We are a start-up that has promised its first walking sets to rehabilitation clinics and to a few people with paralysed legs at home.
We need a powered walking exoskeleton, supplied with two forearm crutches, that lets such a person stand up, walk and sit down again.

1. Volume is 60 sets a year. The first ten must be with users within six months. We expect changes after them, and a change must not scrap moulds or dies.
2. It serves wearers of up to 100 kg, who steady themselves on the crutches.
3. Hips and knees must bend to at least 95 degrees for sitting. On level floors it walks at 0.15 m/s or more.
4. One set is shared by several users: 380 to 440 mm from hip to knee, 360 to 420 mm from knee to ankle, and hips 320 to 380 mm wide. A helper must be able to change the leg lengths without taking the machine apart.
5. The whole set, crutches included, weighs no more than 24.4 kg.
6. At its narrowest setting it is no wider than 560 mm over the hips, so that the wearer can use our 600 mm armchairs.
7. It runs for 2 hours on a charge at an average draw of 130 W, from a 48 V pack, because we already own 48 V chargers. The pack is changed without tools.
8. If power fails or someone presses the stop, the wearer must not collapse. A helper must then be able to free each joint without power. The knee must never bend backwards.
9. Our users can't feel a sore starting. Whatever presses on the body must be padded.
10. It is used indoors, with sweat, and now and then in a light shower between car and door.
11. Parts and assembly should cost no more than 20,000 euros a set.

The designer's answer:

### What the frame has to carry

The wearer stands on the soles, so the leg bones carry the weight: 100 kg × 9.81 = 981 N on one foot. The frame supplies joint torque.

Rising from a chair is the hardest case. I estimate 145 N m at each knee for the heaviest wearer without help from the arms. The crutches are there anyway, so I size each drive for 100 N m peak and 45 N m continuous. The arms then add an estimated 200 to 240 N on each crutch, which is still to be tested.

For walking I plan a 410 mm step every 2.5 s, which is 0.16 m/s. The knee's fastest move is 39 degrees in 0.5 s, or 78 degrees a second.

### Four drives and two sprung ankles

Hips and knees are driven. Driven ankles would put two more drives at the end of the leg, where the hips must swing them, and the mass limit is already tight.

Each ankle has two die springs, 22 mm from its axis: 54 N/mm behind and 30 N/mm in front. Together they give (54 + 30) × 22² = 40.7 N m per radian, or 0.7 N m a degree. Both are preloaded by 6.5 mm, and the difference lifts the toes with 24 × 6.5 × 22 = 3.4 N m. A limp foot and its sole, about 3 kg at 70 mm, need 2.1 N m.

### A pod that stays narrow

A motor stacked on its reducer is the simpler drive. With its brake it would make a pod about 85 mm thick, and the two sides would use 50 of the 56 mm that I have in hand over the hips. I put the motor 165 mm down the limb and join it to the reducer by a toothed belt. The pod's body is then 60 mm thick. The belt's 36 to 24 teeth also multiply the torque of motor and brake by 1.5.

Hips and knees share this one drive. That serves the cost aim: 240 equal motors, reducers and bearings a year. The stronger knees of point 8 below will split the reducers and brakes into 120 of each kind.

### Torque through the joint

The strain wave set gives 100 to 1, so the whole ratio is 150 to 1.

- **Speed:** 3,000 rpm at the motor gives 120 degrees a second, against the 78 needed.
- **Continuous:** 45 N m needs 0.30 N m from the motor before losses. The motor is rated at 0.75 N m, the reducer at 47 N m.
- **Peak:** 100 N m needs 0.67 N m before losses and about 0.9 N m with them, so it is for moments only. The reducer's peak is 110 N m.

A slim crossed roller bearing, 70 × 86 × 8 mm, carries the link. Its static rating is 12.7 kN. The shin rest's 1 kN acts 85 mm inward of it and tilts it, so the equivalent load is 1,000 + 2 × 85,000 / 78 = 3,180 N.

### When power goes

A spring-applied brake of 1 N m sits under each motor and holds 150 N m at the joint. Its release lever comes out at both flanks of the bar guide, where a helper can push it.

A lug on the bearing's retainer runs in a closed groove in the link, out of reach of fingers. It stops the knee at 0 and 120 degrees and the hip at 30 back and 120 forward. At 100 N m it takes 100 / 0.041 = 2.4 kN. Urethane discs meet it 1.1 degrees earlier.

### One set, several wearers

Thigh and shank are 40 × 12 mm bars of 7075 that slide in guides, 100 mm in steps of 10. A plunger finds the step and two M8 set screws clamp the bar. At the longest setting 82 mm of bar stays in the guide, under both screws. A pocket 22 mm wide and 5 mm deep lightens each bar from its inner face. Peak torque at a plunger hole then gives 100,000 / 2,430 = 41 MPa in bending. Notches, fatigue and the twist from the shin rest, up to 893 × 0.069 = 62 N m, are still to be worked out.

Carbon tubes would be lighter, but they need bonded metal ends, and the set screws would crush their walls.

The pelvis arms bolt to the rear beam through rows of holes. This gives 302 to 402 mm between the hip pads, in steps of 25.

### Giving the torque back to the body

Each hip's 100 N m must reach the trunk. A waist belt alone, with some 60 mm of height, would press with 1.7 kN. Two uprights spread the load between a chest webbing and a lumbar sling 175 mm apart, which makes 571 N at each end of both. The chest buckle is rated at 2 kN.

The thigh cuff, 172 mm below the hip, takes 581 N from the hip's drive; what the knee's adds must be calculated. The shin rest, 112 mm below the knee, takes 893 N, and I design it for 1,000. Both are lined with 8 mm foam. The shin rest tilts 10 degrees each way to lie flat.

Bare straps, heel cups and crutches would press with webbing, metal and nylon. Each shank strap therefore has a foam pad behind the calf, 5 mm thick and 60 mm wide. On the largest calf, 450 mm round, some 40 mm of strap bridges the gap between this pad and the shin's. The calf bulges 40² / (8 × 72) = 2.8 mm into that gap, less than the pad's thickness. The heel cup's lining is 5 mm thick too and leaves 94 mm for the heel. The crutches' grips and forearm cuffs have 3 mm of foam, and the cuffs are 6 mm wider to make room for it.

### Making sixty sets without moulds

- **Milled and turned 7075:** pod housings, links, ankles and foot plates. The housings' deep pockets have 7 mm corners, so that a stout cutter can reach the floor.
- **6061:** bar guides and motor cans are milled. Uprights, clamp plates and the back plate are cut flat by laser; cuffs and shin plates are cut and then rolled.
- **Stainless steel 303:** shafts and pins, turned.
- **Sintered nylon:** pod covers, back case and crutch fittings. At 120 covers a year of each hand, a mould for each would be a poor buy, and the first change would scrap it.
- **Foam and webbing:** cut flat; most pads are then shaped warm over simple forms.

Bar guides, links and retainers fit either leg, which keeps batches larger.

Bought parts include motors, reducers, brakes, bearings, belts, springs, load cells, battery, connectors and buckles.

### Supply and cables

A 300 Wh pack plugs itself into a keyed dock in the back case, behind a door with four thumb screws. Each leg has a 15 A fuse, below the 16 A of its plugs' contacts.

One cable runs from the back to each hip, one on to the knee and a thin one to the sole. The plugs sit in the pods' rear walls, and the cables hang in loops with slack for full flexion. One contact of the stop button drops the drives' relay. The other cuts the line that permits the bridges to run and the brakes to open.

### Building and servicing

The brake is laid in the bar guide and the housing is screwed over it. Hub, bearing, seal and retainer go in from the inner side; reducer, cap, motor, board and belt from the outer. The finished ankle's bar is laid in the knee pod's guide and closed in by a clamp plate. The thigh bar is bolted to the knee and laid in the hip pod's guide in the same way, and the hip bracket is bolted to the hip. The legs, with their cuffs, shin rests and pads, go onto the pelvis. The trunk's pads and belts follow.

For service, four screws reached from the inner side free a pod's cover.

### Check against the brief

1. **Volume and changes:** met for tooling, with no moulds or dies, only jigs and forms. Six months: to be tested with suppliers.
2. **100 kg wearer:** to be tested. Rising depends on the arms, and a wearer with weak arms may not manage it. Such a wearer needs heavier drives, for the full 145 N m; or may I count on 240 N from each arm?
3. **Bend:** met, 110 degrees at hip and knee against 95. **Pace:** to be tested; planned at 0.16 m/s.
4. **Fit:** met: 360 to 460 mm, 340 to 440 mm, and 302 to 402 mm between the pads. Leg lengths are changed in place.
5. **Mass:** missed. I estimate 27.3 kg, 12% over. Four full drives with brakes and the metal frame are the price of safe holding and no moulds. Pockets in the thigh and shank bars, which see 145,000 / 2,430 = 60 MPa in bending without the arms' help, save 0.2 kg, but 2.9 kg too many remain, and the knees' stronger reducers and brakes will add to them: would you accept a heavier set?
6. **Width:** met, 504 mm over the trim strips against 560. Hips of 380 mm need the 377 setting, 579 mm wide, since the widest, 604 mm, doesn't fit your armchairs; they squeeze each hip pad by 1.5 mm.
7. **Run time:** to be tested; 300 / 130 = 2.3 h. **Pack change:** met, by hand. **Chargers:** do yours suit 13 lithium cells, 13 × 4.2 = 54.6 V, at 2 A or less?
8. **No collapse:** missed in a deep crouch, otherwise to be tested. The brakes hold 150 N m but the reducer's peak is 110, so a deep crouch needs the crutches too. If the arms give way there, the knee takes 145 N m and the shin rest 145 / 0.112 = 1,295 N: the leg needs a stronger reducer, brake and shin rest, with a margin for the jolt to be worked out, belt included, and a thicker, heavier knee pod. The hips' load in that crouch needs its own sum. **Hand release:** not shown. A lever frees the brake at all four joints, but the push that turns a joint back through 150 to 1 must be found from the reducer's data. **Knee:** met, with a metal stop at 0 degrees, whose lug sees 2,440 / 148 = 16 MPa.
9. **Padding:** missed on large thighs and wide hips. There the thigh strap lets out up to 140 mm and the waist belt and lumbar sling up to 100 mm beyond their pads, as bare webbing. A thigh 200 mm across bulges 140² / (8 × 100) = 24.5 mm into that gap, more than the pad's 8 mm. Strap, belt and sling each need a foam sleeve that slides over the bare part. Foam does lie behind the calf, in the heel cup and on the crutches' cuffs and grips. The shin pad averages about 70 kPa at its 1,000 N design load and 90 kPa at the crouch's 1,295 N, to be tested on skin.
10. **Shower:** to be tested. The back case has gaskets, but the pod covers have only a lip: they need a seal, and their boards varnish. **Sweat:** not shown. Only the foot and sole plates are anodised; the other bare aluminium must be too.
11. **Cost:** not costed; suppliers' prices must be added up before release. Common motors, parts that fit either leg, laser-cut sheet and printed covers serve it; the knees' own reducers and brakes will raise it.

The model that follows doesn't have the knees' stronger reducer, brake and shin rest yet, nor the foam sleeves for thigh strap, waist belt and lumbar sling, nor the pods' seals and varnish, nor the anodising of the other bare aluminium. I hold back its release until they are in it; the arms' push and the mass wait for your answers.

design.py (build123d, millimetres) builds the pieces and their assembly, and ends with product, the parts list, where each made piece names the folder of its shop programs. Its other words: bodies: what moves as one, the first standing still; joins: how the copies of a body hold; joints: a tree, each at 0 in the pose drawn; flexible: thin and springy; stops: copies that meet at the end of a range; couples: gears, screws, belts and cables; springs: their two ends; cables: drawn only; order: each copy with the way it comes from, and how far; show: about six seconds of the product at work; bends: pressed aside as the other moves; carries: the load of its use; yearly: how many are made in a year; spec: the ratings, loads, sizes and flows of such a product; drives: what moves each axis; balances: it walks, flies, swims or balances. Part 1 of 4:

FILE: design.py
"""Powered walking exoskeleton with two forearm crutches: driven hips and knees, sprung ankles."""
import functools
import math

from build123d import *


def polar(radius, angle, about=(0, 0)):
    return about[0] + radius * math.cos(math.radians(angle)), about[1] + radius * math.sin(math.radians(angle))


def bolt_circle(diameter, count, start=0):
    return [polar(diameter / 2, start + 360 * k / count) for k in range(count)]


def pairs(xs, y):
    return [(x, side * y) for x in xs for side in (-1, 1)]


def shifted(points, x, y=0):
    return [(a + x, b + y) for a, b in points]


def symmetric(half):
    """An outline is a list of discs (x, y, radius) that a taut string runs round, anticlockwise; a negative radius is hollow. This adds the half beyond the x axis."""
    return half + [(x, -y, r) for x, y, r in reversed(half) if y]


def run_out(disc, angle, length):
    """The end of a strip that leaves a disc at that angle and runs straight on; a negative length runs in."""
    return (*polar(length, angle + math.copysign(90, disc[2]), polar(abs(disc[2]), angle, disc)), 0)


def grown(discs, by):
    return [(x, y, r + by) for x, y, r in discs]


def touching(disc, angle, radius):
    """A smaller disc that takes the string on from this one at that angle; a hollow one lies outside it."""
    return (*polar(disc[2] - radius + 0.1, angle, disc), radius)


def against(discs):
    """The same course, run the other way."""
    return [(x, y, -r) for x, y, r in reversed(discs)]


def between(discs, start, end, straight=0.5):
    """A strip that comes onto the first disc at one angle and leaves the last at the other."""
    return [run_out(discs[0], start, -straight), *discs, run_out(discs[-1], end, straight)]


# ---- Skeleton. Limbs have x down the link and z outward, from the inner face of their pod.
HIP_X = 190
CANT = 1  # each leg's plane leans inward
THIGH, THIGH_RANGE = 390, (360, 460)
SHANK, SHANK_RANGE = 380, (340, 440)
ANKLE_Z = 110
HIP_RANGE, KNEE_RANGE, ANKLE_SWING = (-25, 110), (0, 110), 15
HEEL_BACK = 70
LEFT_THIGH, LEFT_SHANK = 9, 6
LEG_DROP = polar(THIGH, LEFT_THIGH)[0] + polar(SHANK + ANKLE_Z, LEFT_SHANK)[0] + polar(HEEL_BACK, LEFT_SHANK)[1] - ANKLE_Z
STANCE = {1: (LEFT_THIGH, LEFT_SHANK), -1: (math.degrees(math.acos((LEG_DROP - SHANK) / THIGH)), 0)}
HIP_Z = ANKLE_Z + polar(LEG_DROP, CANT)[0]
PLUMB = Rot(0, -CANT, 0)  # from a leg's plane back to upright

# ---- Shop standards
PITCH = {3: 0.5, 4: 0.7, 5: 0.8, 6: 1, 8: 1.25}
CLEARANCE = {3: 3.4, 4: 4.5, 5: 5.5, 6: 6.6}
LEAD_IN, SLIP, PRESS, PIN_PRESS, REAM_STOCK, PRINT_PLAY = 0.5, 0.04, 0.01, 0.03, 0.2, 0.3
EDGE_BREAK = 0.25  # on cut edges that a hand meets
BOARD_T, BOARD_HOLE, BOARD_CORNER = 1.6, 3.2, 3
SOCKET_M, SOCKET_PITCH, SOCKET_THREAD, SOCKET_HOLE, SOCKET_FLANGE, SOCKET_H = 16, 1.5, 12, 16.4, 3, 12  # M12 hybrid panel socket: its hole passes the plugs of its lead
COUPLING_M, PLUG_L, ELBOW_Z, ELBOW_L = 12, 45, 26, 30  # the leg cables' moulded plugs, straight and angled, from the panel
DOWEL_D, RIVET_HOLE, CLINCH_D, CLINCH_L, CLINCH_NUT_D = 5, 4.2, 4.2, 10, 5.4
BUS_D, SOLE_CABLE_D, TIE_W, PAIR_T, RIBBON_T = 6, 4, 4.7, 2.2, 1
HIP_LOOP = {1: (246, -26), -1: (214, -52)}  # how far out and down each hip's cable hangs, with the slack that full flexion takes up

# ---- Pod: round head, waist, belly and a hollow lower end
POD_HEAD, POD_NECK, POD_WAIST, POD_BELLY = (0, 0, 55), (35, -67, -20), (95, -197, -150), (170, 52, 110)
POD_HORN, POD_HOLLOW = (249, -37, 8), (290, 0, -47)
POD = symmetric([POD_HEAD, POD_NECK, POD_WAIST, POD_BELLY, POD_HORN, POD_HOLLOW])
HOUSING_H, POD_H = 32, 60
HOUSING_WALL, FLOOR_Z, DECK_Z = 3, 6, 24
WELL = symmetric([(62, -36, 7), *grown([POD_WAIST, POD_BELLY], -4), (221, -38, 7)])  # room of driver and motor
WELL_END, FLOOR_POCKETS, FLOOR_POCKET_DEPTH = (228, 22, 52), [(26, 72), (66, 34)], 3.5  # lightening: the end's middle, length and width; a cross under the driver
COVER_WALL = 2.5
COVER_ROWS = [(HOUSING_H, 0), (39, 0.5), (45.5, 1.8), (51, 4.5), (55, 8.5), (58, 13), (POD_H, 18)]  # height, inset
COVER_ROOM = [(HOUSING_H - 1, 2.5), (38.7, 3), (44.7, 4.2), (49.5, 6.5), (53, 10.1), (55.8, 14.2), (POD_H - COVER_WALL, 18.6)]
COVER_SCREWS = pairs([48], 37) + pairs([236], 36.5)
STRIP = symmetric([(0, 0, 12), (70, -608.5, -600), (165, 187.5, 200), (211, 0, 7)])
STRIP_T, STRIP_SUNK = 3, 1
PORT_Z, INLET_X, INLET_Y, OUTLET_BACK = 21, 122, 52, 50  # the bus sockets in the rear wall: on a flat below the waist, and so far above the horn
INLET_BOSS = (72, 6, 14)  # length and height of the boss under that flat, and the slope of its ramps
HIP_AIMS, KNEE_AIMS = (180, 60), (105, 20)  # the plugs, in and out, are turned so far inward: on the shortest thigh they pass the horn and each other up to the knee's stop
PORT_THREAD, SOCKET_NUT = 8, 2.8  # each is screwed in until its key aims the plug, and its nut is jammed against the wall

# ---- Joint
OUTPUT_Z, HUB_Z, BAR_W, BAR_T = -6, -8, 40, 12
BAR_Z = OUTPUT_Z - BAR_T
FLANGE_D, FLANGE_SCREWS, FLANGE_DOWEL = 80, bolt_circle(54, 6, 30), [(27, 0)]
RETAINER_D, RETAINER_T, RETAINER_SCREWS = 108, 5, bolt_circle(99, 12, 15)
ROLLER_BORE, ROLLER_D, ROLLER_W = 70, 86, 8  # slim crossed roller bearing
SHOULDER_IN, SHOULDER_OUT = 75, 81  # its abutments
SEAL_Z, SEAL_GROOVE_D, SEAL_GROOVE_W = -2.9, 78.6, 2  # O-ring 78 x 1.5
RETAINER_DOWELS, RETAINER_DOWEL_D, RETAINER_DOWEL_DEPTH = bolt_circle(98, 3, 60), 6, 11.5  # they take the stops' torque to the housing
# The stops are shut in between retainer and link: the retainer's lug runs in a closed groove in the brim of the link's flange
HIP_STOPS, KNEE_STOPS = (-30, 120), (0, 120)  # flexion at which the lug meets the groove's ends
BRIM_D, BRIM_Z, STOP_R, GROOVE_W, GROOVE_Z = 92, -15.5, 41, 7, -13.5
LUG_W, LUG_REACH, LUG_PLAY, LUG_Z, TOE_Z = 6, 14, 0.05, -10, -13.2  # it reaches so many degrees each way, and its shorter toe goes deeper
BUFFER_D, BUFFER_L, BUFFER_SQUEEZE = 7, 3, 0.8  # the toe meets a urethane disc in each end of the groove 1.1 degrees before the lug meets metal
FLEX_Z, FLEX_BOSS_T, FLEX_D, FLEX_SCREWS = 10, 3, 63.5, bolt_circle(32, 9, 20)  # flat strain wave set 25
SPLINE_Z, SPLINE_W, SPLINE_D, SPLINE_SCREWS = 17, 10, 85, bolt_circle(75, 12, 15)
WAVE_W, WAVE_BORE, WAVE_SCREWS, REDUCER_RATIO = 6.3, 24, bolt_circle(30, 4, 45), 100
SPLINE_TOP, FLEX_ROOM = SPLINE_Z + SPLINE_W, FLEX_D + 3.5
WAVE_Z, WAVE_FLANGE_T = SPLINE_TOP - WAVE_W, 3
B6800, B6901 = (10, 12.9, 19, 5), (12, 15.8, 24, 6)  # bore, inner ring, outside, width
LOW_BEARING_Z, CAP_BEARING_Z, CAN_BEARING_Z, LID_BEARING_Z = 8, 29.5, 11.5, 30.7
LOW_SHOULDER_Z, CAN_SHOULDER_Z = LOW_BEARING_Z + B6800[3], CAN_BEARING_Z + B6800[3]
END_FLOAT, RING_NIP = 0.2, 0.1  # of each shaft between its ball bearings; of the retainer on the outer ring
CAP_FLANGE_Z, CAP_TOP = 31, 37
SHAFT_TOP, SHAFT_BORE, SHAFT_FLAT, SHAFT_FLAT_L = 51.5, 6.5, 0.5, 12
MAGNET_D, MAGNET_H, ENCODER_PIN_D, ENCODER_SPIGOT, HUB_FLOOR = 4, 3, 5.5, (4, 9), 6
ENCODER_POSTS, ENCODER_LIFT, ENCODER_BOARD = pairs([0], 23), 17, (24, 54)
# Turned outlines are (diameter, z) or (diameter, z, chamfer), up the outside and down the inside.
HUB = [(0, HUB_Z), (ROLLER_BORE, HUB_Z, LEAD_IN), (ROLLER_BORE, ROLLER_W), (SHOULDER_IN, ROLLER_W), (SHOULDER_IN, FLEX_Z, 0.3), (WAVE_BORE - SLIP, FLEX_Z),
       (WAVE_BORE - SLIP, LOW_SHOULDER_Z, LEAD_IN), (B6800[2], LOW_SHOULDER_Z, LEAD_IN), (B6800[2], LOW_BEARING_Z), (15, LOW_BEARING_Z), (15, HUB_FLOOR), (0, HUB_FLOOR)]
SEAL_RING = [(ROLLER_BORE + SLIP, OUTPUT_Z, 0.3), (SHOULDER_OUT - 0.3, OUTPUT_Z, LEAD_IN), (SHOULDER_OUT - 0.3, -0.5), (SHOULDER_IN, -0.5), (SHOULDER_IN, 0), (ROLLER_BORE + SLIP, 0, 0.3)]
RETAINER = [(2 * STOP_R - LUG_W, TOE_Z, 0.3), (2 * STOP_R + LUG_W, TOE_Z, 0.3), (2 * STOP_R + LUG_W, -RETAINER_T), (RETAINER_D, -RETAINER_T, 0.8), (RETAINER_D, -RING_NIP, 0.3), (ROLLER_D, -RING_NIP),
            (ROLLER_D - 1, 0), (SHOULDER_OUT, 0, LEAD_IN), (SHOULDER_OUT, OUTPUT_Z - 0.3), (2 * STOP_R - LUG_W, OUTPUT_Z - 0.3)]  # its rim is milled away but for the lug
CAP = [(SPLINE_D + SLIP, SPLINE_TOP - 2, LEAD_IN), (90, SPLINE_TOP - 2, 0.3), (90, CAP_FLANGE_Z, LEAD_IN), (58, CAP_FLANGE_Z), (58, CAP_TOP, LEAD_IN), (21, CAP_TOP, 0.3),
       (21, CAP_BEARING_Z + B6901[3] + END_FLOAT), (B6901[2], CAP_BEARING_Z + B6901[3] + END_FLOAT), (B6901[2], SPLINE_TOP + 0.5, LEAD_IN),
       (66, SPLINE_TOP + 0.5), (66, SPLINE_TOP), (SPLINE_D + SLIP, SPLINE_TOP)]
INPUT_SHAFT = [(SHAFT_BORE, LOW_BEARING_Z), (B6800[0] + PRESS, LOW_BEARING_Z, LEAD_IN), (B6800[0] + PRESS, LOW_SHOULDER_Z), (12.5, LOW_SHOULDER_Z), (12.5, WAVE_Z - WAVE_FLANGE_T),
               (40, WAVE_Z - WAVE_FLANGE_T, 0.3), (40, WAVE_Z, 0.3), (WAVE_BORE - SLIP, WAVE_Z), (WAVE_BORE - SLIP, SPLINE_TOP - 0.5, LEAD_IN), (15.5, SPLINE_TOP - 0.5), (15.5, CAP_BEARING_Z),
               (B6901[0] + PRESS, CAP_BEARING_Z), (B6901[0] + PRESS, CAP_TOP - 1), (B6901[0] - SLIP, CAP_TOP), (B6901[0] - SLIP, SHAFT_TOP - 1, LEAD_IN), (SHAFT_BORE, SHAFT_TOP - 1)]
MAGNET_CUP = [(MAGNET_D + 0.1, SHAFT_TOP), (MAGNET_D + 0.1, SHAFT_TOP - MAGNET_H), (0, SHAFT_TOP - MAGNET_H)]
ENCODER_PIN = [(0, HUB_FLOOR - ENCODER_SPIGOT[1]), (ENCODER_SPIGOT[0] + PIN_PRESS, HUB_FLOOR - ENCODER_SPIGOT[1], LEAD_IN), (ENCODER_SPIGOT[0] + PIN_PRESS, HUB_FLOOR),
               (ENCODER_PIN_D, HUB_FLOOR), (ENCODER_PIN_D, SHAFT_TOP), *MAGNET_CUP]  # its shoulder sets the sensor's gap

# ---- Belt stage and motor
BELT_PITCH, BELT_W, BELT_TEETH, MOTOR_TEETH, INPUT_TEETH = 3, 9, 140, 24, 36  # HTD 3M
MOTOR_X = 164.9  # centres of that belt
PULLEY_Z, PULLEY_W, PULLEY_RIM = 37.5, 12.7, 1.2
BELT_Z = PULLEY_Z + PULLEY_W / 2
STATOR_D, STATOR_BORE, STATOR_Z, STACK_H, WINDING_H, AIR_GAP, ROTOR_BORE = 70, 51, 17.5, 10, 5, 0.6, 40  # frameless motor 70 x 10
ROTOR_Z, DRUM_L, DRUM_HOLES, DRUM_HOLE_D = (STATOR_Z - 2, STATOR_Z + STACK_H + 2), 10, bolt_circle(26, 6), 10
CAN_D, CAN_TOP, CAN_FOOT_T, CAN_FLOOR_T, CAN_NOTCH = 80, 35, 5, 2, (16, 14, 8)
# A slim spring-applied brake hangs under each motor's can, through the housing's floor and into the bar guide
BRAKE_D, BRAKE_Z, BRAKE_BORE, BRAKE_FLAT, BRAKE_HUB_L, BRAKE_COIL_H, BRAKE_SCREWS = 56, (-4, 10), 8, 1, 5, 8, bolt_circle(42, 3)
BRAKE_ROOM, BRAKE_LEAD_W = BRAKE_D + 1.5, 6
BRAKE_PLATE_T, BRAKE_GAP, BRAKE_POST_D, BRAKE_POST_R, BRAKE_POSTS = 1.5, 2.5, 3, 25, (60, 180, 300)
# Its release lever comes out at both flanks of the guide. A helper pushes either tab over, and the joint is free without power
RELEASE_REACH, RELEASE_W, RELEASE_TAB, RELEASE_SWING, RELEASE_SLOT = 56, 8, 7.5, 12, (23, 2.8)
BELT_SLACK, BELT_TAKE_UP = 3.4, 1  # the motor slides in to let the belt over a pulley's rim, and out to tension it
CAN_SCREWS, LID_SCREWS = pairs([-30, 30], 35), bolt_circle(75, 4, 45)
MOTOR_LID = [(B6800[2], CAP_TOP - 6, LEAD_IN), (51, CAP_TOP - 6, 0.3), (51, CAN_TOP - 1), (STATOR_D - SLIP, CAN_TOP - 1, 0.3), (STATOR_D - SLIP, CAN_TOP), (CAN_D + 2, CAN_TOP, 0.3),
             (CAN_D + 2, CAP_TOP, LEAD_IN), (16.5, CAP_TOP, 0.3), (16.5, LID_BEARING_Z + B6800[3] + END_FLOAT), (B6800[2], LID_BEARING_Z + B6800[3] + END_FLOAT)]
SHAFT_END, ROTOR_STOP = BRAKE_Z[0] + 0.5, ROTOR_Z[1] + 0.7
MOTOR_SHAFT = [(0, SHAFT_END), (BRAKE_BORE - SLIP, SHAFT_END, LEAD_IN), (BRAKE_BORE - SLIP, CAN_BEARING_Z - 1), (B6800[0] + PRESS, CAN_BEARING_Z), (B6800[0] + PRESS, CAN_SHOULDER_Z),
               (12.5, CAN_SHOULDER_Z), (12.5, ROTOR_Z[1] - DRUM_L), (ROTOR_BORE - SLIP, ROTOR_Z[1] - DRUM_L, LEAD_IN), (ROTOR_BORE - SLIP, ROTOR_Z[1]), (ROTOR_BORE + 2, ROTOR_Z[1]),
               (ROTOR_BORE + 2, ROTOR_STOP, 0.2), (12.5, ROTOR_STOP), (12.5, LID_BEARING_Z), (B6800[0] + PRESS, LID_BEARING_Z), (B6800[0] + PRESS, CAP_TOP - 1), (B6800[0] - SLIP, CAP_TOP),
               (B6800[0] - SLIP, SHAFT_TOP, LEAD_IN), *MAGNET_CUP]  # the rotor is bonded against the drum's collar
DRIVER_X, DRIVER_BOARD, DRIVER_POSTS, BOARD_LIFT = 89, (64, 80), pairs([-27, 27], 35), 8
DRIVER_SOCKETS = {"motor": (26, 0), "brake": (18, -35.5), "hall": (12, 36), "joint encoder": (-27, 0), "motor encoder": (-20, 0),
                  **{(kind, side): (x, side * 34.5) for kind, x in (("power", -15.5), ("signal", -4.5)) for side in (1, -1)}}  # the bus comes in on one side and goes on from the other
ENCODER_SOCKET = 8

# ---- Sliding bars and their guides
GUIDE_X, GUIDE_W, GUIDE_PLAY, GUIDE_BEVEL = (60, 242), 64, 0.1, 8
GUIDE_H = GUIDE_PLAY - BAR_Z
GUIDE_SCREWS, CLAMP_Y = pairs([71, 114, 196], 26), 26
CLAMP_X, CLAMP_T = (84, 242), 3
CUFF_X, CUFF_SCREW_PITCH = 172, 28
CUFF_SCREWS, CLAMP_SCREWS = pairs([CUFF_X - CUFF_SCREW_PITCH / 2, CUFF_X + CUFF_SCREW_PITCH / 2], CLAMP_Y), pairs([104, 234], CLAMP_Y)
INDEX_X, INDEX_STEP, INDEX_D, INDEX_TRAVEL, INDEX_M, INDEX_THREAD, INDEX_NUT = 208, 10, 4, 4, 8, 15, 4  # index plunger M8 x 1
LOCK_M, LOCK_L, LOCK_SCREWS = 8, 12, [INDEX_X + steps * INDEX_STEP for steps in (-3.5, 1.5)]  # in the front flank; their tips land between the bar's holes
TRAVEL_PIN_X, TRAVEL_GROOVE = 205, 4.5
BAR_POCKET = (22, 5)  # width and depth, in the inner faces of thigh and shank bar: lightening
NECK_FILLET = (-41, BAR_W / 2 + 10, -10)
BRIM = symmetric([(0, 0, BRIM_D / 2), (-48, *NECK_FILLET[1:]), (-52, BAR_W / 2 - 4, 4)])

# ---- Pelvis, measured from the middle of the hip axis
ARM_X, ARM_Y, ARM_Z = 175, 151, 120  # outer side face, rear face, middle height
ARM_T, ARM_H, ARM_BEND_R, ARM_FRONT, ARM_END = 12, 50, 50, -30, 14
HIP_BRACKET = symmetric([(0, 0, FLANGE_D / 2), NECK_FILLET, (-58, 60, -40), (-98, -10, 40), (-139, 24, 6)])
ARM_ROW, WIDTH_STEP = 13, 12.5
BRACKET_SCREWS = pairs([-16, 16], ARM_ROW)
WIDTH_HOLES = [25 + WIDTH_STEP * k for k in range(7)]  # 316 to 416 between the uprights
BEAM_L, BEAM_H, BEAM_WEB, BEAM_LIP = 224, 60, 14, 4
BEAM_SCREWS = pairs([side * x for x in (WIDTH_HOLES[-3], WIDTH_HOLES[-1]) for side in (-1, 1)], ARM_ROW)
PLATE_SCREWS = pairs([-50, 0, 50], 16)
SHEET_T, BRACE_T = 3, 5  # the uprights take the hips' torque to the wearer
UPRIGHT_X, UPRIGHT_W, UPRIGHT_H = ARM_X - ARM_T - BRACE_T, 40, 155
EYE_Y, EYE_SLOT, WEB_SLOT, EYE_BAR, BELT_SAG = -50, 6, 4.5, 7, 20
SLING_EYE = (30, 58)  # front and rear edge of the upright's tail, which holds the lumbar sling
CHEST_EYE_Y, SLING_EYE_Y = EYE_BAR - UPRIGHT_W / 2, SLING_EYE[1] - EYE_BAR

# ---- Belts and straps. A strip is given by the discs that its middle line runs round.
WEB_T, QUILT_T, PAD_T, WEB_W, NARROW_WEB_W, WEB_PLAY = 2, 5, 8, 50, 38, 1
TAPE_T, PATCH = 2, (16, 38)  # hook and loop tape, closed
BINDING_W, BINDING_T, BINDING_PROUD = 7, 0.6, 0.2  # tape folded over a pad's edge; the press sinks it into the pad
EYE_TURN, FOLD_R = (BRACE_T + WEB_T) / 2, 10
SEWN, LAP = WEB_T + 0.2, WEB_T + TAPE_T  # a second layer: an end that is folded through an eye and box-stitched, or one that closes on hook and loop tape
BUCKLE_PITCH, BUCKLE_WIRE = 17, 4  # three-bar steel buckle: the strap's own pull pinches its tail under the outer bar
BAR_TURN = (BUCKLE_WIRE + WEB_T + 0.1) / 2
WAIST_END = UPRIGHT_X + BRACE_T / 2


def through_eye(side, y, toward=-1):
    """Webbing turns round the bar of an upright's eye, and folds back onto itself toward the front (-1) or the rear."""
    return [(side * WAIST_END, y, -EYE_TURN), (side * (WAIST_END + EYE_TURN - FOLD_R), y + 11 * toward, -FOLD_R)][::-side * toward]


# The padded chest belt lies inside the uprights and peels off the back plate. Its ends lap over the whole front, for 200 more or less in girth
CHEST_Z, CHEST_W, CHEST_R, BELT_PATCH = 219, 135, 75, (120, 100)
BACK_Y = ARM_Y + BEAM_WEB
CHEST_SIDE, CHEST_BACK = UPRIGHT_X - WEB_T - QUILT_T / 2, BACK_Y - TAPE_T - QUILT_T / 2
CHEST_REAR = [(side * (CHEST_SIDE - CHEST_R), CHEST_BACK - CHEST_R, CHEST_R) for side in (1, -1)]
CHEST_FRONT = [(CHEST_R - CHEST_SIDE, -22, CHEST_R), (0, 100, 219), (CHEST_SIDE - CHEST_R, -22, CHEST_R)]
CHEST_BELT = between([*grown(CHEST_FRONT, -QUILT_T - TAPE_T), (CHEST_SIDE - CHEST_R, 6, CHEST_R), *CHEST_REAR, *CHEST_FRONT], 210, -30, 8)
CHEST_TAPE = between(grown(CHEST_FRONT, -(QUILT_T + TAPE_T) / 2), 210, -30)
# The webbing over it takes the hips' torque: it is stitched through the right upright and drawn tight in a buckle, which a short strap holds to the left one.
CHEST_RUN, CHEST_BUCKLE_ANGLE = grown(CHEST_FRONT, (QUILT_T + WEB_T) / 2), -52
CHEST_CORNER = CHEST_RUN[2]
CHEST_BARS = [(*polar(k * BUCKLE_PITCH - 2.5, CHEST_BUCKLE_ANGLE + 90, polar(CHEST_CORNER[2] + BAR_TURN + 0.1, CHEST_BUCKLE_ANGLE, CHEST_CORNER)), BAR_TURN) for k in (-1, 0, 1)]
CHEST_WEB = between([*against(grown(CHEST_RUN[:1], SEWN)), *through_eye(-1, CHEST_EYE_Y), *CHEST_RUN, *against(CHEST_BARS[1:2]), CHEST_BARS[0],
                     *against(grown([CHEST_RUN[1], touching(CHEST_RUN[1], -70, 26)], LAP))], 244, -112, 15)
CHEST_TAIL_TAPE = between(grown(CHEST_RUN[1:2], LAP / 2), -112, -73)
CHEST_FOLDS = [against(grown([touching(CHEST_CORNER, angle, radius), CHEST_CORNER], layer * SEWN)) for layer, angle, radius in ((1, -32, -7), (2, -29, -14))]
CHEST_STRAP = [run_out(CHEST_FOLDS[0][0], -3, -0.5), *CHEST_FOLDS[0], *against(CHEST_BARS[2:]), CHEST_CORNER, *through_eye(1, CHEST_EYE_Y), *CHEST_FOLDS[1], (188, -66, 0)]  # its free end is the pull tab
WAIST_FRONT = [(-93, 0, 60), (0, 245, 320), (93, 0, 60)]
WAIST_TAIL = [*grown(through_eye(1, 0), -TAPE_T / 2), *against(grown(WAIST_FRONT[1:], LAP))]
WAIST_WEB = between([*against(grown(WAIST_FRONT[:1], SEWN)), *through_eye(-1, 0), *WAIST_FRONT, *WAIST_TAIL], 236, -88, 8)
# Loop tape runs from the belt's middle on through the eye, and only the tail's last 100 have hooks, so it closes at every width of the pelvis
WAIST_TAPE_DISCS = grown([*WAIST_FRONT[1:], *WAIST_TAIL], LAP / 2 - TAPE_T / 4)
WAIST_TAPES = [between(WAIST_TAPE_DISCS[:3], -88, 0, 6), between(WAIST_TAPE_DISCS[3:], 0, -88, 6)]
WAIST_PAD_DISCS, WAIST_PAD_W = grown(WAIST_FRONT, -(QUILT_T + WEB_T) / 2), 58
WAIST_PAD = between(WAIST_PAD_DISCS, 212, -32, 12)
ARM_BEND = (ARM_X - ARM_T / 2 - ARM_BEND_R, ARM_Y - ARM_T / 2 - ARM_BEND_R)
# The lumbar sling pushes the pelvis forward: it is stitched through the left upright, and doubled back through the right one onto hook and loop tape
LUMBAR_Z, LUMBAR_R, LUMBAR_Y, LUMBAR_W, LUMBAR_PATCH = 44, 75, 57, 100, (150, WEB_W)
LUMBAR_RUN = [(side * (UPRIGHT_X - WEB_T / 2 - LUMBAR_R), LUMBAR_Y, LUMBAR_R) for side in (1, -1)]
LUMBAR_WEB = between([*against(grown(LUMBAR_RUN[:1], SEWN)), *through_eye(1, SLING_EYE_Y, 1), *LUMBAR_RUN, *through_eye(-1, SLING_EYE_Y, 1), *against(grown(LUMBAR_RUN, LAP))], 76, 80)
LUMBAR_TAPE = between(grown(LUMBAR_RUN, LAP / 2), 81, 162)
LUMBAR_LINING = grown(LUMBAR_RUN, -TAPE_T - (WEB_T + PAD_T) / 2)
LUMBAR_PAD = between([touching(LUMBAR_LINING[0], 35, 30), *LUMBAR_LINING, touching(LUMBAR_LINING[1], 145, 30)], 19, 161, 26)
LUMBAR_LOBE = symmetric([(20, 0, 10), (LUMBAR_W / 2 - 8, -73, 8), (LUMBAR_W / 2 + 15, -72, -15), (LUMBAR_W / 2 - 4, -36, 25)])  # over the sacrum, with x downward
HIP_PAD = [(-26, 18, 10), (-26, -18, 10), (4, -52, -24), (38, -102, 10), (SLING_EYE[1] - 8, -102, 10), (SLING_EYE[1] - 28, -2, 30)]  # on the upright's inner face
HIP_PATCHES, KEY_HOLE = [(0, 0), (SLING_EYE[0] + 8, -40)], 12  # the screws' heads lie sunk in its holes
CUSHION, CUSHION_R, CUSHION_T, CUSHION_EDGE, CLOTH_T = (152, 130), 30, 25, 12, 1
# Round a limb, x runs inward from the pod's inner face and y forward.
# The thigh cuff is an open, shallow rest behind the thigh; webbing closes the inner side and the front, for thighs 140 to 200 across.
CUFF_T, CUFF_W, THIGH_PAD_W, CUFF_WING = 6, 80, 90, 20
CUFF_IN, CUFF_TURN = GUIDE_H + CLAMP_T + CUFF_T / 2, (CUFF_T + WEB_T) / 2
CUFF_REAR = [(CUFF_IN + 52, -38, 52), (95, 10, 100)]
WING_ANGLE = 18  # of the straight inner end, which has the second eye
THIGH_CUFF = [(CUFF_IN, 51, 0), *CUFF_REAR, run_out(CUFF_REAR[1], WING_ANGLE - 90, CUFF_WING)]
FRONT_EYE, WING_EYE = polar(EYE_BAR, -90, THIGH_CUFF[0]), polar(-EYE_BAR, WING_ANGLE, THIGH_CUFF[-1])
THIGH_INNER, THIGH_OUTER = [(*polar(CUFF_TURN + 42, WING_ANGLE + 90, THIGH_CUFF[-1]), 42), (93, 15, 80)], (73.5, 49, 46)
BUCKLE_AT = (74.5, 98.1)
BUCKLE_BARS = [(BUCKLE_AT[0] + k * BUCKLE_PITCH, BUCKLE_AT[1], BAR_TURN) for k in (-1, 0, 1)]
WING_FOLD = (*polar(FOLD_R - CUFF_TURN, WING_ANGLE + 90, THIGH_CUFF[-1]), -FOLD_R)
THIGH_BAND = between([*against(grown(THIGH_INNER[:1], SEWN)), WING_FOLD, (*WING_EYE, -CUFF_TURN), *THIGH_INNER, *against([*grown(THIGH_INNER[1:], SEWN), BUCKLE_BARS[2]])], -5, 38, 6)
THIGH_SEWN, THIGH_TAIL = grown([THIGH_OUTER], -SEWN)[0], BUCKLE_AT[1] - BAR_TURN  # the tail lets out 140 for the largest thigh; what is spare is doubled back into a pull loop
THIGH_STRAP = [run_out(THIGH_SEWN, 96, -3.2), THIGH_SEWN, (*FRONT_EYE, -CUFF_TURN), (CUFF_IN - CUFF_TURN + FOLD_R, THIGH_CUFF[0][1], -FOLD_R), *against([THIGH_OUTER]),
               BUCKLE_BARS[1], *against(BUCKLE_BARS[:1]), (-20, THIGH_TAIL + 7, -7), (8, THIGH_TAIL + LAP + 20, 20), (52, THIGH_TAIL + LAP, 0)]
THIGH_TAPE = [(x, THIGH_TAIL + LAP / 2, 0) for x in (10, 50)]
THIGH_PAD_DISCS = [*grown(CUFF_REAR, -(CUFF_T + PAD_T) / 2), *grown([*THIGH_INNER, THIGH_SEWN], -(WEB_T + PAD_T) / 2)]
THIGH_PAD = [(CUFF_IN + (CUFF_T + PAD_T) / 2, 38.5, 0), *THIGH_PAD_DISCS, run_out(THIGH_PAD_DISCS[-1], 180, 8.5)]
# The shin rest is a shallow shell that tilts to lie flat on the shin. Its soft pad and two straps take calves of up to 450 round.
SHIN_X, SHIN_MID, SHIN_R, SHIN_T, SHIN_PLATE_H, SHIN_PAD_H, SHIN_STRAP_Z = 112, 81, 70, 3, 142, 160, 40
SHIN_IN, SHIN_OUT = (SHIN_MID + 10, -6), (SHIN_MID - 10, -6)
SHIN_SHELL, SHIN_SLOT = [(*SHIN_IN, SHIN_R), (*SHIN_OUT, SHIN_R)], (54, 65)  # degrees forward of the side
SHIN_FACE, SHIN_UNDER, SHIN_OVER = SHIN_IN[1] + SHIN_R + SHIN_T / 2, grown(SHIN_SHELL, -(SHIN_T + WEB_T) / 2), grown(SHIN_SHELL, (SHIN_T + WEB_T) / 2)
SHIN_PLATE = between(SHIN_SHELL, 52, 128, 6)
SHIN_LINING = [(x, y + WEB_T, r) for x, y, r in grown(SHIN_UNDER, -(WEB_T + PAD_T) / 2)]
SHIN_PAD = between([touching(SHIN_LINING[0], 68, 26), *SHIN_LINING, touching(SHIN_LINING[1], 112, 26)], 0, 180, 44)
SHANK_LAP = grown(SHIN_OVER, LAP)
SHANK_CALF = [(SHIN_MID + 3, -10, 58), touching(SHANK_LAP[0], 48, 12)]  # behind the calf and up its inner side
SHANK_TAIL = [*SHANK_LAP, touching(SHANK_LAP[1], 114, -12), (2, 46, 30)]
SHANK_STRAP = [run_out(SHIN_UNDER[0], 48, -3), SHIN_UNDER[0], touching(SHIN_UNDER[0], SHIN_SLOT[0] + 2, -4), touching(SHIN_OVER[0], SHIN_SLOT[1] - 2, 4), *SHIN_OVER,
               touching(SHIN_OVER[1], 182 - SHIN_SLOT[1], 4), touching(SHIN_UNDER[1], 178 - SHIN_SLOT[0], -4), touching(SHIN_UNDER[1], 129, 8),
               *SHANK_CALF, *SHANK_TAIL, run_out(SHANK_TAIL[-1], 100, 44)]
SHANK_HOOKS = between(grown(SHIN_OVER, LAP / 2 - TAPE_T / 4), SHIN_SLOT[1], 180 - SHIN_SLOT[1])
SHANK_LOOP_DISCS = grown(SHANK_TAIL, TAPE_T / 4 - LAP / 2)
SHANK_LOOPS = [run_out(SHANK_LOOP_DISCS[0], 54, -0.5), *SHANK_LOOP_DISCS, run_out(SHANK_LOOP_DISCS[-1], 100, 36)]  # this half of the tape runs on under the tail
CALF_DISC, CALF_PAD_W = grown(SHANK_CALF, -(QUILT_T + WEB_T) / 2)[0], 60
CALF_PAD = [run_out(CALF_DISC, 188, -0.5), CALF_DISC, run_out(CALF_DISC, -4.4, 50)]  # its end tucks in between strap and shin pad, and comes out for larger calves
SHIN_BLOCK, SHIN_BLOCK_SCREWS, SHIN_BLOCK_THREAD = (18, 29, 16), pairs([-5, 5], 10), 10
SHIN_ARM_TIP, SHIN_ARM_TAPER, SHIN_TILT = 14, 4, 10  # the corners of the arm's square tip end the tilt
PIVOT_D, PIVOT_L, PIVOT_M, PIVOT_THREAD, PIVOT_PLAY = 8, 30, 6, 11, 0.1  # shoulder screw ISO 7379
PIVOT_H, PIVOT_SUNK = round(sum(polar(SHIN_ARM_TIP / 2, SHIN_TILT)) + 0.05, 2), PIVOT_L - SHIN_BLOCK[0] - 2 * PIVOT_PLAY
SHIN_FOOT, SHIN_FOOT_T, SHIN_FOOT_H = (0.5, 18), 9, 74  # from, to; its four M6 stand near the edge that the shin's push lifts
SHIN_EAR, SHIN_EAR_SCREWS = (24, 23), pairs([12], 6)  # middle and length of the seat at each end of the foot
SHIN_FOOT_SCREWS = [point for side in (-1, 1) for point in shifted(SHIN_EAR_SCREWS, 0, side * SHIN_EAR[0])]
SPACER_T, SPACERS, SPACERS_BEHIND = 5, 3, 1  # they set the rest's depth over 15; those not behind the foot lie under the screws' heads
SHIN_ROOT, SHIN_ARM_END = GUIDE_W / 2 + SPACERS_BEHIND * SPACER_T, SHIN_MID - SHIN_BLOCK[0] / 2 - PIVOT_PLAY

# ---- Ankle, about its axis
ANKLE_CHEEK = [(0, 0, 19), (-2, 30, 8), (-50, 27, 8)]
ANKLE_HOUSING, ANKLE_TOP, FORK_Z = symmetric([*ANKLE_CHEEK, (-70, 11, 6)]), 15, 11.2
ANKLE_FACET, ANKLE_FACET_X = 25, -56  # the housing's outer face slopes off toward its tip
ANKLE_SCREWS, ANKLE_DOWEL, HEAVY_DOWEL, HEAVY_DOWEL_DEPTH = [(-26, 0), (-44, 0)], [(-62, 0)], (8, 16), 9
PIN_D, PIN_HEAD_D, PIN_HEAD_H, BUSH_D, BUSH_L, BUSH_FLANGE = 12, 18, 3, 14, 7, 1
ANKLE_PIN = [(0, BAR_Z), (PIN_HEAD_D - 0.5, BAR_Z, LEAD_IN), (PIN_HEAD_D - 0.5, BAR_Z + PIN_HEAD_H), (PIN_D - SLIP, BAR_Z + PIN_HEAD_H), (PIN_D - SLIP, ANKLE_TOP, LEAD_IN), (0, ANKLE_TOP)]
PIN_THREAD, PIN_SLOT = 13, (2, 1.5)  # a screwdriver holds the pin while its screw is tightened
# Die springs ISO 10243, 16 x 64 free: 54 N/mm behind and 30 in front give 0.7 N m a degree, and lift the toes with 3.4 N m.
# In a step the rear one is squeezed by 14% and the front one by 19%, within their 17% and 20% for long life
SPRING_Y, SPRING_D, SPRING_BORE, SPRING_FITTED = 22, 16, 8.3, 57.5
SHOULDER_X, SPRING_POCKET = 10, (12, 31.5)  # the shoulders carry the springs, and beyond the pockets they are the stops, 6 x 15 each
DIMPLE_R, DIMPLE_DEPTH, SEAT_T, SEAT_SPIGOT = 6, 3.5, 1.5, (8, 7)  # each spring stands on a seat that rocks in a greased dimple of its shoulder, and stays straight
DOME_R, SEAT_ROCK = DIMPLE_R - SLIP, math.floor(math.degrees(math.asin(2 * (DIMPLE_R - DIMPLE_DEPTH) / SPRING_D)))  # it rocks until its rim meets the shoulder
SPRING_SEAT = [(0, -DOME_R), (2 * DOME_R, 0), (SPRING_D, 0), (SPRING_D, SEAT_T), (SEAT_SPIGOT[0], SEAT_T), (SEAT_SPIGOT[0], SEAT_T + SEAT_SPIGOT[1], 1), (0, SEAT_T + SEAT_SPIGOT[1])]
STIRRUP_Z, STIRRUP_END = (OUTPUT_Z + BUSH_FLANGE + GUIDE_PLAY, FORK_Z - BUSH_FLANGE - GUIDE_PLAY), 97
STIRRUP = symmetric([(STIRRUP_END - 1, 35, 1), (84, 32, 4), (60, 41, -20), (38, 41, -20), (13, 32, 6), (SHOULDER_X + 1, 37, 1), (SHOULDER_X - 3, 14, -3), (0, 0, 11)])
STIRRUP_SCREWS, STIRRUP_THREAD = (-27, -9, 9, 27), 13  # M6, up through the foot plate's lug
LEAD_POCKET, GROMMET_X, GROMMET_D, GROMMET_PANEL = (28, 24), 61, 12, 2  # the load cells' leads come through the stirrup into the sensor box
CELL_SOCKETS, BOX_NOTCH_Y, BOX_NOTCH_Z, SOLE_SOCKET_X = pairs([11], 4) + pairs([11], 12), 10, 3, -14
BOX_X, SENSOR_BOX, BOX_WALL, SOLE_BOARD, SOLE_POSTS = 58, (54, 40, 17), 2, (48, 34), [(-20, 0), (20, 0)]

# ---- Foot: x forward from under the ankle, z up from the floor; y outward on the left foot
FOOT_IN = 68  # from the leg's plane to the sole's middle, which leaves the ankle bone 50 to the shank bar
HEEL_R, TREAD_T, FOOT_T, INSOLE_T, CELL_GAP = 52, 4, 10, 2, 2
HEEL = (HEEL_R - HEEL_BACK, 0, HEEL_R)
SOLE = symmetric([HEEL, (138, 80 - HEEL_R, 80), (168, 0, 42)])
FOOT_TOP, LUG_END = TREAD_T + FOOT_T, FOOT_IN + STIRRUP_Z[1] + 1
FOOT_PLATE = [*SOLE, (46, HEEL_R + 8, -8), (34, LUG_END - 4, 4), (-34, LUG_END - 4, 4), (-46, 54, -8)]  # the stirrup stands on the lug
LOAD_CELLS, CELL_D, CELL_H = pairs([-35, 155], 28), 26, 7.5
SPINE, SPINE_W, SPINE_H = (-45, 188), 20, 6  # under the sole plate, which then sags 1.5 at most under 1200 N; its trough ends 2 short of the heel screw's hole
TROUGH_W, TROUGH_DEPTH, LEAD_W, LEAD_X = 26, 6.5, 6, -12  # the spine and the cells' leads lie in the foot plate's trough; the leads leave over its top at LEAD_X
SOLE_SEAL_W, SOLE_SEAL_T = 4, 3  # soft foam, squeezed by a third
FOOT_SCREW_Z, CUP_SCREWS, CUP_THREAD = TREAD_T + FOOT_T / 2, (76, 96), 7.5
CUP_T, CUP_Z, CUP_LOW, CUP_FRONT, CUP_SLOT = 2, (3, 54), 20, 106, 3  # the low front stays below the insole's face
CUP_NOTCH = (47, 120, FOOT_TOP + CELL_GAP)  # over the lug: from x, round the heel to so many degrees, up to z
CUP_Y, CUP_TURN = HEEL_R + CUP_T / 2, 1.55 * WEB_T
HEEL_CUP = [(CUP_FRONT, CUP_Y, 0), (HEEL[0], 0, CUP_Y), (CUP_FRONT, -CUP_Y, 0)]
LINING_Y, LINING_Z = HEEL_R - QUILT_T / 2, (FOOT_TOP + CELL_GAP + SHEET_T + INSOLE_T + 1, CUP_Z[1] + 3)  # clear of the insole, and proud of the cup's rim
HEEL_LINING, LINING_MID = [(CUP_FRONT, LINING_Y, 0), (HEEL[0], 0, LINING_Y), (CUP_FRONT, -LINING_Y, 0)], sum(LINING_Z) / 2
STRAP_ANCHOR, STRAP_LEAN, INSTEP_W = (50, 37), 30, 80
ARCH_R, ARCH_Y = 42, HEEL_R - WEB_T / 2
ARCH = [(side * (ARCH_Y - ARCH_R), 46, ARCH_R) for side in (1, -1)]  # x outward, y up the strap from the cup's eyes
INSTEP_PAD = between(grown(ARCH, -(WEB_T + QUILT_T) / 2), 0, 180, 36)
CUP_EYES, FOOT_SEWN = [(side * (ARCH_Y + CUP_TURN), 1.2, -CUP_TURN) for side in (1, -1)], against(grown(ARCH[:1], SEWN))[0]
FOOT_STRAP = [run_out(FOOT_SEWN, 15, -11), FOOT_SEWN, CUP_EYES[0], *ARCH, CUP_EYES[1], *against(grown(ARCH, LAP)), (98, 84, 44), (131, 52, 0)]
FOOT_TAPE = between(grown(ARCH, LAP / 2), 50, 140)

# ---- Back unit: x to the wearer's right, y up, z rearward from the back plate
CASE, CASE_R, CASE_EDGE, CASE_WALL, CASE_Z = (280, 220, 80), 30, 20, 3, 200
CASE_SCREWS = pairs([-126, 126], 96) + [(0, 103)]
BATTERY, BATTERY_Y, BAY, DOOR, DOOR_SCREWS = (170, 72, 58), 36, (171, 73), (228, 108), pairs([-50, 50], 47)  # the screws stand round the pad that presses the pack home
SCOOP, BATTERY_GRIP = (20, 50, 28), (6, 40, 14)  # room for fingers at both ends of the pack, and the recesses that they hook into
BATTERY_PAD, PAD_GAP, CASE_FOOT = (120, 40, 3), 2, 7  # the foam is squeezed by a third
GASKET_T, GASKET_GAP, DOOR_GASKET = 1.5, 1, (219, 81)  # likewise, under the case's rim and the door
BAY_FLOOR = CASE[2] - CASE_WALL - PAD_GAP - BATTERY[2]
DOCK_X, DOCK, DOCK_SCREWS, DOCK_SUNK, DOCK_WINDOW = -55, (14, 44, 6), pairs([0], 17), 4.4, (14, 20)  # the pack plugs itself in
DOCK_BLADE, DOCK_BLADES = (8, 1.2, 9), [(0, -7), (0, 5)]  # off centre, so that the pack fits one way only
PANEL_Z, STOP_Y, POWER_Y, CHARGE_Y, LEG_SOCKET_Y = 32, 45, 60, 25, -62
POWER_GUARD = (19, 24, 6)  # bore, outside and height of the collar that keeps knocks off the power button
RESISTOR, RESISTOR_AT, RESISTOR_SCREWS, RESISTOR_LUG_T = (16, 50, 15), (-114, 42), [(-12.5, -20), (12.5, 20)], 2.5  # the back plate is its heat sink

POWER_BOARD, POWER_AT, POWER_POSTS = (110, 80), (-55, -45), pairs([-50, 50], 35)
MAIN_BOARD, MAIN_AT, MAIN_POSTS = (90, 80), (60, -45), pairs([-40, 40], 35)
POWER_SOCKETS = {"battery": (-38, 24), "charge": (-16, 34), "button": (2, 34), "stop": (22, 34), "main": (49, 0), "resistor": (12, -33),
                 **{(kind, side): (x, y) for kind, y in (("power", -27.5), ("signal", -35)) for side, x in ((1, -34), (-1, -14))}}  # for the two legs
MAIN_SOCKET = (-38, 0)
LAMPS = [(x, 4) for x in (4, 10, 16, 22, 33, 40)]  # four for the charge, then ready and fault
PIPE_D, PIPE_L, PIPE_GUIDE = 3, 70, 30  # light pipes bring them to the case's rear face

# ---- Crutch: z up its tube from the tip, the grip toward -y
LOWER_TUBE, UPPER_TUBE = (19, 1.5, 24, 640), (22, 1.3, 400, 960)  # diameter, wall, from, to
SNAP_Z, SNAP_D, CRUTCH_HOLES = 580, 6, [480 + 25 * k for k in range(9)]
TIP_D, TIP_H = 56, 66
COLLAR = [(LOWER_TUBE[0] + PRINT_PLAY, -8, LEAD_IN), (27, -8, 2), (27, 14, 1), (UPPER_TUBE[0] + 0.1, 14, LEAD_IN), (UPPER_TUBE[0] + 0.1, 0), (LOWER_TUBE[0] + PRINT_PLAY, 0)]
BARB_Z, BARB_H = 9, 0.6  # two barbs in the collar snap into a cross hole of the tube
GRIP_Z, SOCKET_Z, GRIP_RIVET_Z, HANDLE_L, HANDLE_RISE, HANDLE_BORE, HANDLE_ROOM = 968, 838, 865, 122, 8, 25, 92
STEM_L, STEM_LEAN, STEM_TONGUE, FORK_W = 232, 16, 10, 19
ARM_CUFF_R, ARM_CUFF_T, ARM_CUFF_H, ARM_CUFF_Y = 48, 3.5, 40, -63
ARM_CUFF = [(9, ARM_CUFF_Y - 58, 0), (12, ARM_CUFF_Y - 51, -4), (0, ARM_CUFF_Y, ARM_CUFF_R), (-12, ARM_CUFF_Y - 51, -4), (-9, ARM_CUFF_Y - 58, 0)]
GRIP_FOAM_T, GRIP_SLEEVE = 3, (22, 106)  # the foam on cuff and handle; from, to along the handle
CUFF_LINING = between([(0, ARM_CUFF_Y, ARM_CUFF_R - (ARM_CUFF_T + GRIP_FOAM_T) / 2)], -66, 246)
HANDLE_SECTIONS = [(0, 13, 19), (28, 15.5, 16.5), (70, 17, 18), (108, 16, 16.5), (HANDLE_L, 17, 20)]  # place along the handle, half width, half height
GRIP_CAP_H, GRIP_CAP_SPIGOT, CRUTCH_BOARD, BUTTON_NUT = 6, 22, (26, 69.5), (14, 3)
CRUTCH_SOCKETS = {"button": (-7, -21), "cell": (1, -21)}
BUTTON_LUGS = (-3, 3, -1, 1)  # the switch, then the green and the red lamp
USB_Y, USB_PLUG = -28, (12.8, 7)  # room of a USB-C plug
CRUTCH_STANCE = {1: (620, -170, 16.5, 8), -1: (-660, -170, 21.3, -4)}  # tip x, tip y, lean inward, grip turned
CRUTCH_RAKE = 6  # leaning back toward the wearer

# ---- Ratings
JOINT_RATED, JOINT_PEAK, JOINT_SPEED = 45, 100, 120  # N m, N m, degrees a second: 4.4 A, 9.9 A and 3000 rpm through 150 to 1
WEARER_KG = 100
CUFF_LOAD, SHIN_LOAD = round(1000 * JOINT_PEAK / CUFF_X), 1000  # N, from the wearer's thigh and shin at peak torque
SLING_LOAD = round(1000 * JOINT_PEAK / (CHEST_Z - LUMBAR_Z))  # N, on each end of the sling and of the chest webbing

BELOW, ABOVE = (Align.CENTER, Align.CENTER, Align.MAX), (Align.CENTER, Align.CENTER, Align.MIN)
CUT = Mode.SUBTRACT


# ======== Sketches and hole features

def top(z):
    return Plane.XY.offset(z)


def under(z):
    return Plane((0, 0, z), (1, 0, 0), (0, 0, -1))


def facing(origin, normal, x_dir=(1, 0, 0)):
    return Plane(origin, x_dir, normal)


def upright(face):
    return Plane(PLUMB * face.location)


def spots(face, points=((0, 0),)):
    return [face.location * Pos(x, y) for x, y in points]


def headings(discs):
    """The direction of the straight from each disc to the next."""
    return [math.atan2(b[1] - a[1], b[0] - a[0]) - math.asin((b[2] - a[2]) / math.dist(a[:2], b[:2])) for a, b in zip(discs, discs[1:])]


def wrap(disc, arrive, leave):
    """The angle through which the line turns on a disc."""
    return (leave - arrive) % math.tau if disc[2] > 0 else -((arrive - leave) % math.tau)


def rim(disc, heading, aside=0, z=0):
    return Vector(disc[0] + (disc[2] + aside) * math.sin(heading), disc[1] - (disc[2] + aside) * math.cos(heading), z)


def course(discs, aside, z):
    """Straights and arcs in turn, that far to the right of the discs."""
    ways, edges = headings(discs), []
    for k, way in enumerate(ways):
        if k:
            turn = wrap(discs[k], ways[k - 1], way)
            edges.append(Edge.make_three_point_arc(*(rim(discs[k], ways[k - 1] + turn * f, aside, z) for f in (0, 0.5, 1))))
        edges.append(Edge.make_line(rim(discs[k], way, aside, z), rim(discs[k + 1], way, aside, z)))
    return edges


def outline(discs, z=0, grow=0):
    return Face(Wire(course(discs + discs[:2], grow, z)[:-1]))


def strip_section(discs, thickness, z=0):
    right, left = course(discs, thickness / 2, z), course(discs, -thickness / 2, z)
    return Face(Wire([*right, Edge.make_line(right[-1] @ 1, left[-1] @ 1), *left[::-1], Edge.make_line(left[0] @ 0, right[0] @ 0)]))


def strip_corners(part, discs, thickness):
    """The four short edges at the corners of a strip."""
    return [e for e in part.edges() if abs(e.length - thickness) < 1e-4 and any(math.dist(tuple(e.center())[:2], end[:2]) < 1e-3 for end in (discs[0], discs[-1]))]


def chamfered(profile):
    """A turned outline as (radius, z) corners."""
    points, corners = [Vector(p[0] / 2, p[1]) for p in profile], []
    for k, (point, given) in enumerate(zip(points, profile)):
        beside = (points[k - 1], points[(k + 1) % len(points)])
        corners += [point + (other - point).normalized() * given[2] for other in beside] if len(given) > 2 else [point]
    return [(p.X, p.Y) for p in corners]


def half_section(profile):
    return Face(Wire.make_polygon([(r, 0, z) for r, z in chamfered(profile)]))


def drilled(face, points, d, depth, mouth=0):
    with Locations(*spots(face, points)):
        Cylinder(d / 2, depth, align=BELOW, mode=CUT)
        if mouth:
            Cone(d / 2, d / 2 + mouth, mouth, align=BELOW, mode=CUT)


def seat(face, d, depth):
    drilled(face, [(0, 0)], d, depth, LEAD_IN)


def tapped_blind(face, points, m, depth):
    drilled(face, points, m, depth)
    drilled(face, points, m - PITCH[m], depth + 2 * PITCH[m])


def reamed_blind(face, points, d, depth):
    drilled(face, points, d, depth, 0.3)
    drilled(face, points, d - REAM_STOCK, depth + 1)


def countersunk(face, points, m, depth):
    drilled(face, points, CLEARANCE[m], depth, (2.24 * m - CLEARANCE[m]) / 2)  # ISO 10642


def counterbored(face, points, m, depth, head, mouth=0):
    drilled(face, points, CLEARANCE[m], depth)
    drilled(face, points, {4: 8, 6: 11}[m], head, mouth)  # ISO 4762


# ======== Pod

def brake_room(z):
    return outline([(MOTOR_X + x, 0, BRAKE_ROOM / 2) for x in (-BELT_SLACK, BELT_TAKE_UP)], z)


def ports(side):
    """The seats of the two bus sockets, in and out, with x down the pod."""
    way = headings([POD_BELLY, POD_HORN])[0]
    along = Vector(math.cos(way), math.sin(way))
    outlet = rim(POD_HORN, way) - along * OUTLET_BACK
    return [facing((INLET_X, side * INLET_Y, PORT_Z), (0, side, 0)), facing((outlet.X, -side * outlet.Y, PORT_Z), (along.Y, side * along.X, 0), (along.X, -side * along.Y, 0))]


@functools.cache
def make_left_pod_housing():
    with BuildPart() as housing:
        extrude(outline(POD), HOUSING_H)
        with BuildSketch():
            with Locations((INLET_X, INLET_Y)):
                Trapezoid(*INLET_BOSS, align=(Align.CENTER, Align.MAX))
        extrude(amount=HOUSING_H)
        extrude(outline(POD, DECK_Z, -HOUSING_WALL), HOUSING_H, mode=CUT)
        extrude(outline(WELL, FLOOR_Z), HOUSING_H, mode=CUT)
        with BuildSketch(top(FLOOR_Z)):
            with Locations((WELL_END[0], 0)):
                RectangleRounded(*WELL_END[1:], 7)
        extrude(amount=HOUSING_H, mode=CUT)
        with BuildSketch(top(FLOOR_Z)):
            with Locations((DRIVER_X + 2, 0)):
                for size in FLOOR_POCKETS:
                    RectangleRounded(*size, 7)
        extrude(amount=-FLOOR_POCKET_DEPTH, mode=CUT)
        extrude(brake_room(0), FLOOR_Z, mode=CUT)
        seat(under(0), ROLLER_D, ROLLER_W)
        drilled(under(0), [(0, 0)], SHOULDER_OUT, FLEX_Z + 0.5)
        drilled(under(0), [(0, 0)], FLEX_ROOM, DECK_Z)
        seat(top(DECK_Z), SPLINE_D, DECK_Z - SPLINE_Z)
        drilled(top(SPLINE_Z), SPLINE_SCREWS, 3, SPLINE_Z - FLEX_Z)
        tapped_blind(under(0), RETAINER_SCREWS, 3, 8)
        reamed_blind(under(0), RETAINER_DOWELS, RETAINER_DOWEL_D - PIN_PRESS, RETAINER_DOWEL_DEPTH)
        counterbored(under(0), COVER_SCREWS, 4, DECK_Z, 5)
        countersunk(top(FLOOR_Z), GUIDE_SCREWS, 5, FLOOR_Z)
        drilled(top(FLOOR_Z), shifted(CAN_SCREWS, MOTOR_X), 4, FLOOR_Z)
        drilled(top(FLOOR_Z), shifted(DRIVER_POSTS, DRIVER_X), 3, FLOOR_Z)
        for port in ports(1):
            drilled(port, [(0, 0)], SOCKET_M, PORT_THREAD)
    return housing.part


def make_right_pod_housing():
    with BuildPart() as housing:
        mirror(make_left_pod_housing(), Plane.XZ)
    return housing.part


def cover_section(z, inset):
    """The pod's outline drawn in; the two horns draw back as they narrow."""
    back = 0.78 * inset
    horn = (POD_HORN[0] - 1.85 * back, POD_HORN[1] + 0.6 * back, POD_HORN[2] + back)
    return outline(symmetric([POD_HEAD, POD_NECK, POD_WAIST, POD_BELLY, horn, POD_HOLLOW]), z, -inset)


@functools.cache
def make_left_pod_cover():
    with BuildPart() as room:
        loft([cover_section(*row) for row in COVER_ROOM])
        drilled(top(POD_H), COVER_SCREWS, 10, POD_H)
    with BuildPart() as lip:  # locates the cover inside the housing's wall
        extrude(outline(POD, HOUSING_H, -1.5), 2)
        extrude(outline(POD, HOUSING_H - 2, -HOUSING_WALL - 0.3), 2)
        extrude(outline(POD, HOUSING_H - 2, -HOUSING_WALL - 2.5), 4, mode=CUT)
    with BuildPart() as cover:
        loft([cover_section(*row) for row in COVER_ROWS])
        add(room.part, mode=CUT)
        add(lip.part)
        with Locations(*spots(top(DECK_Z), COVER_SCREWS)):
            Cylinder(5, HOUSING_H - DECK_Z, align=ABOVE)
        drilled(under(DECK_Z), COVER_SCREWS, 5, 10)  # heat-set inserts M4
        extrude(outline(STRIP, POD_H - STRIP_SUNK, 0.3), STRIP_SUNK, mode=CUT)
    return cover.part


def make_right_pod_cover():
    with BuildPart() as cover:
        mirror(make_left_pod_cover(), Plane.XZ)
    return cover.part


def make_trim_strip():
    with BuildPart() as strip:
        extrude(outline(STRIP), STRIP_T)
    return strip.part


def make_output_hub():
    with BuildPart() as hub:
        revolve(half_section(HUB), Axis.Z)
        tapped_blind(under(HUB_Z), FLANGE_SCREWS, 6, 13.5)
        reamed_blind(under(HUB_Z), FLANGE_DOWEL, DOWEL_D, 6)
        tapped_blind(top(FLEX_Z), FLEX_SCREWS, 4, 10.5)
        drilled(under(HUB_Z), [(0, 0)], ENCODER_SPIGOT[0], FLEX_Z - HUB_Z, 0.3)
    return hub.part


def make_seal_ring():
    # The link's flange presses this ring on the bearing's inner ring; its length is faced to suit each bearing
    with BuildPart() as ring:
        revolve(half_section(SEAL_RING), Axis.Z)
        with BuildSketch(top(SEAL_Z)):
            Circle(SHOULDER_OUT / 2)
            Circle(SEAL_GROOVE_D / 2, mode=CUT)
        extrude(amount=SEAL_GROOVE_W / 2, both=True, mode=CUT)
    return ring.part


def stop_arc(reach, wide, z):
    """A round-ended arc that reaches so many degrees each way. At the middle of the swing, lug and groove lie opposite the link's neck."""
    with BuildSketch(top(z)) as arc:
        SlotArc(CenterArc((0, 0), STOP_R, -reach, 2 * reach, mode=Mode.PRIVATE), wide)
    return arc.sketch


def groove_reach(stops):
    return (stops[1] - stops[0]) / 2 + LUG_REACH + math.degrees((LUG_PLAY - (GROOVE_W - LUG_W) / 2) / STOP_R)


TOE_REACH = groove_reach((0, 0)) + math.degrees((BUFFER_SQUEEZE - (LUG_W + BUFFER_D) / 2) / STOP_R)
LUG_LEVELS = [(TOE_REACH, TOE_Z, LUG_Z), (LUG_REACH, LUG_Z, -RETAINER_T)]  # reach, from, to


def retainer_holes(points, stops):
    """The housing's holes as the retainer of a left and of a right leg meets them."""
    return sorted({tuple(round(v, 4) + 0 for v in Vector(point).rotate(Axis.Z, side * sum(stops) / 2))[:2] for point in points for side in (-1, 1)})


def bearing_retainer(stops):
    with BuildPart() as retainer:
        revolve(half_section(RETAINER), Axis.Z)
        for reach, start, end in LUG_LEVELS:
            with BuildSketch(top(start)):
                Circle(STOP_R + LUG_W)
                add(stop_arc(reach, LUG_W, 0), mode=CUT)
            extrude(amount=end - start, mode=CUT)
        countersunk(under(-RETAINER_T), retainer_holes(RETAINER_SCREWS, stops), 3, RETAINER_T)
        drilled(under(-RETAINER_T), retainer_holes(RETAINER_DOWELS, stops), RETAINER_DOWEL_D + SLIP, RETAINER_T)
    return retainer.part


def make_hip_retainer():
    return bearing_retainer(HIP_STOPS)


def make_knee_retainer():
    return bearing_retainer(KNEE_STOPS)


def make_encoder_pin():
    with BuildPart() as pin:
        revolve(half_section(ENCODER_PIN), Axis.Z)
    return pin.part
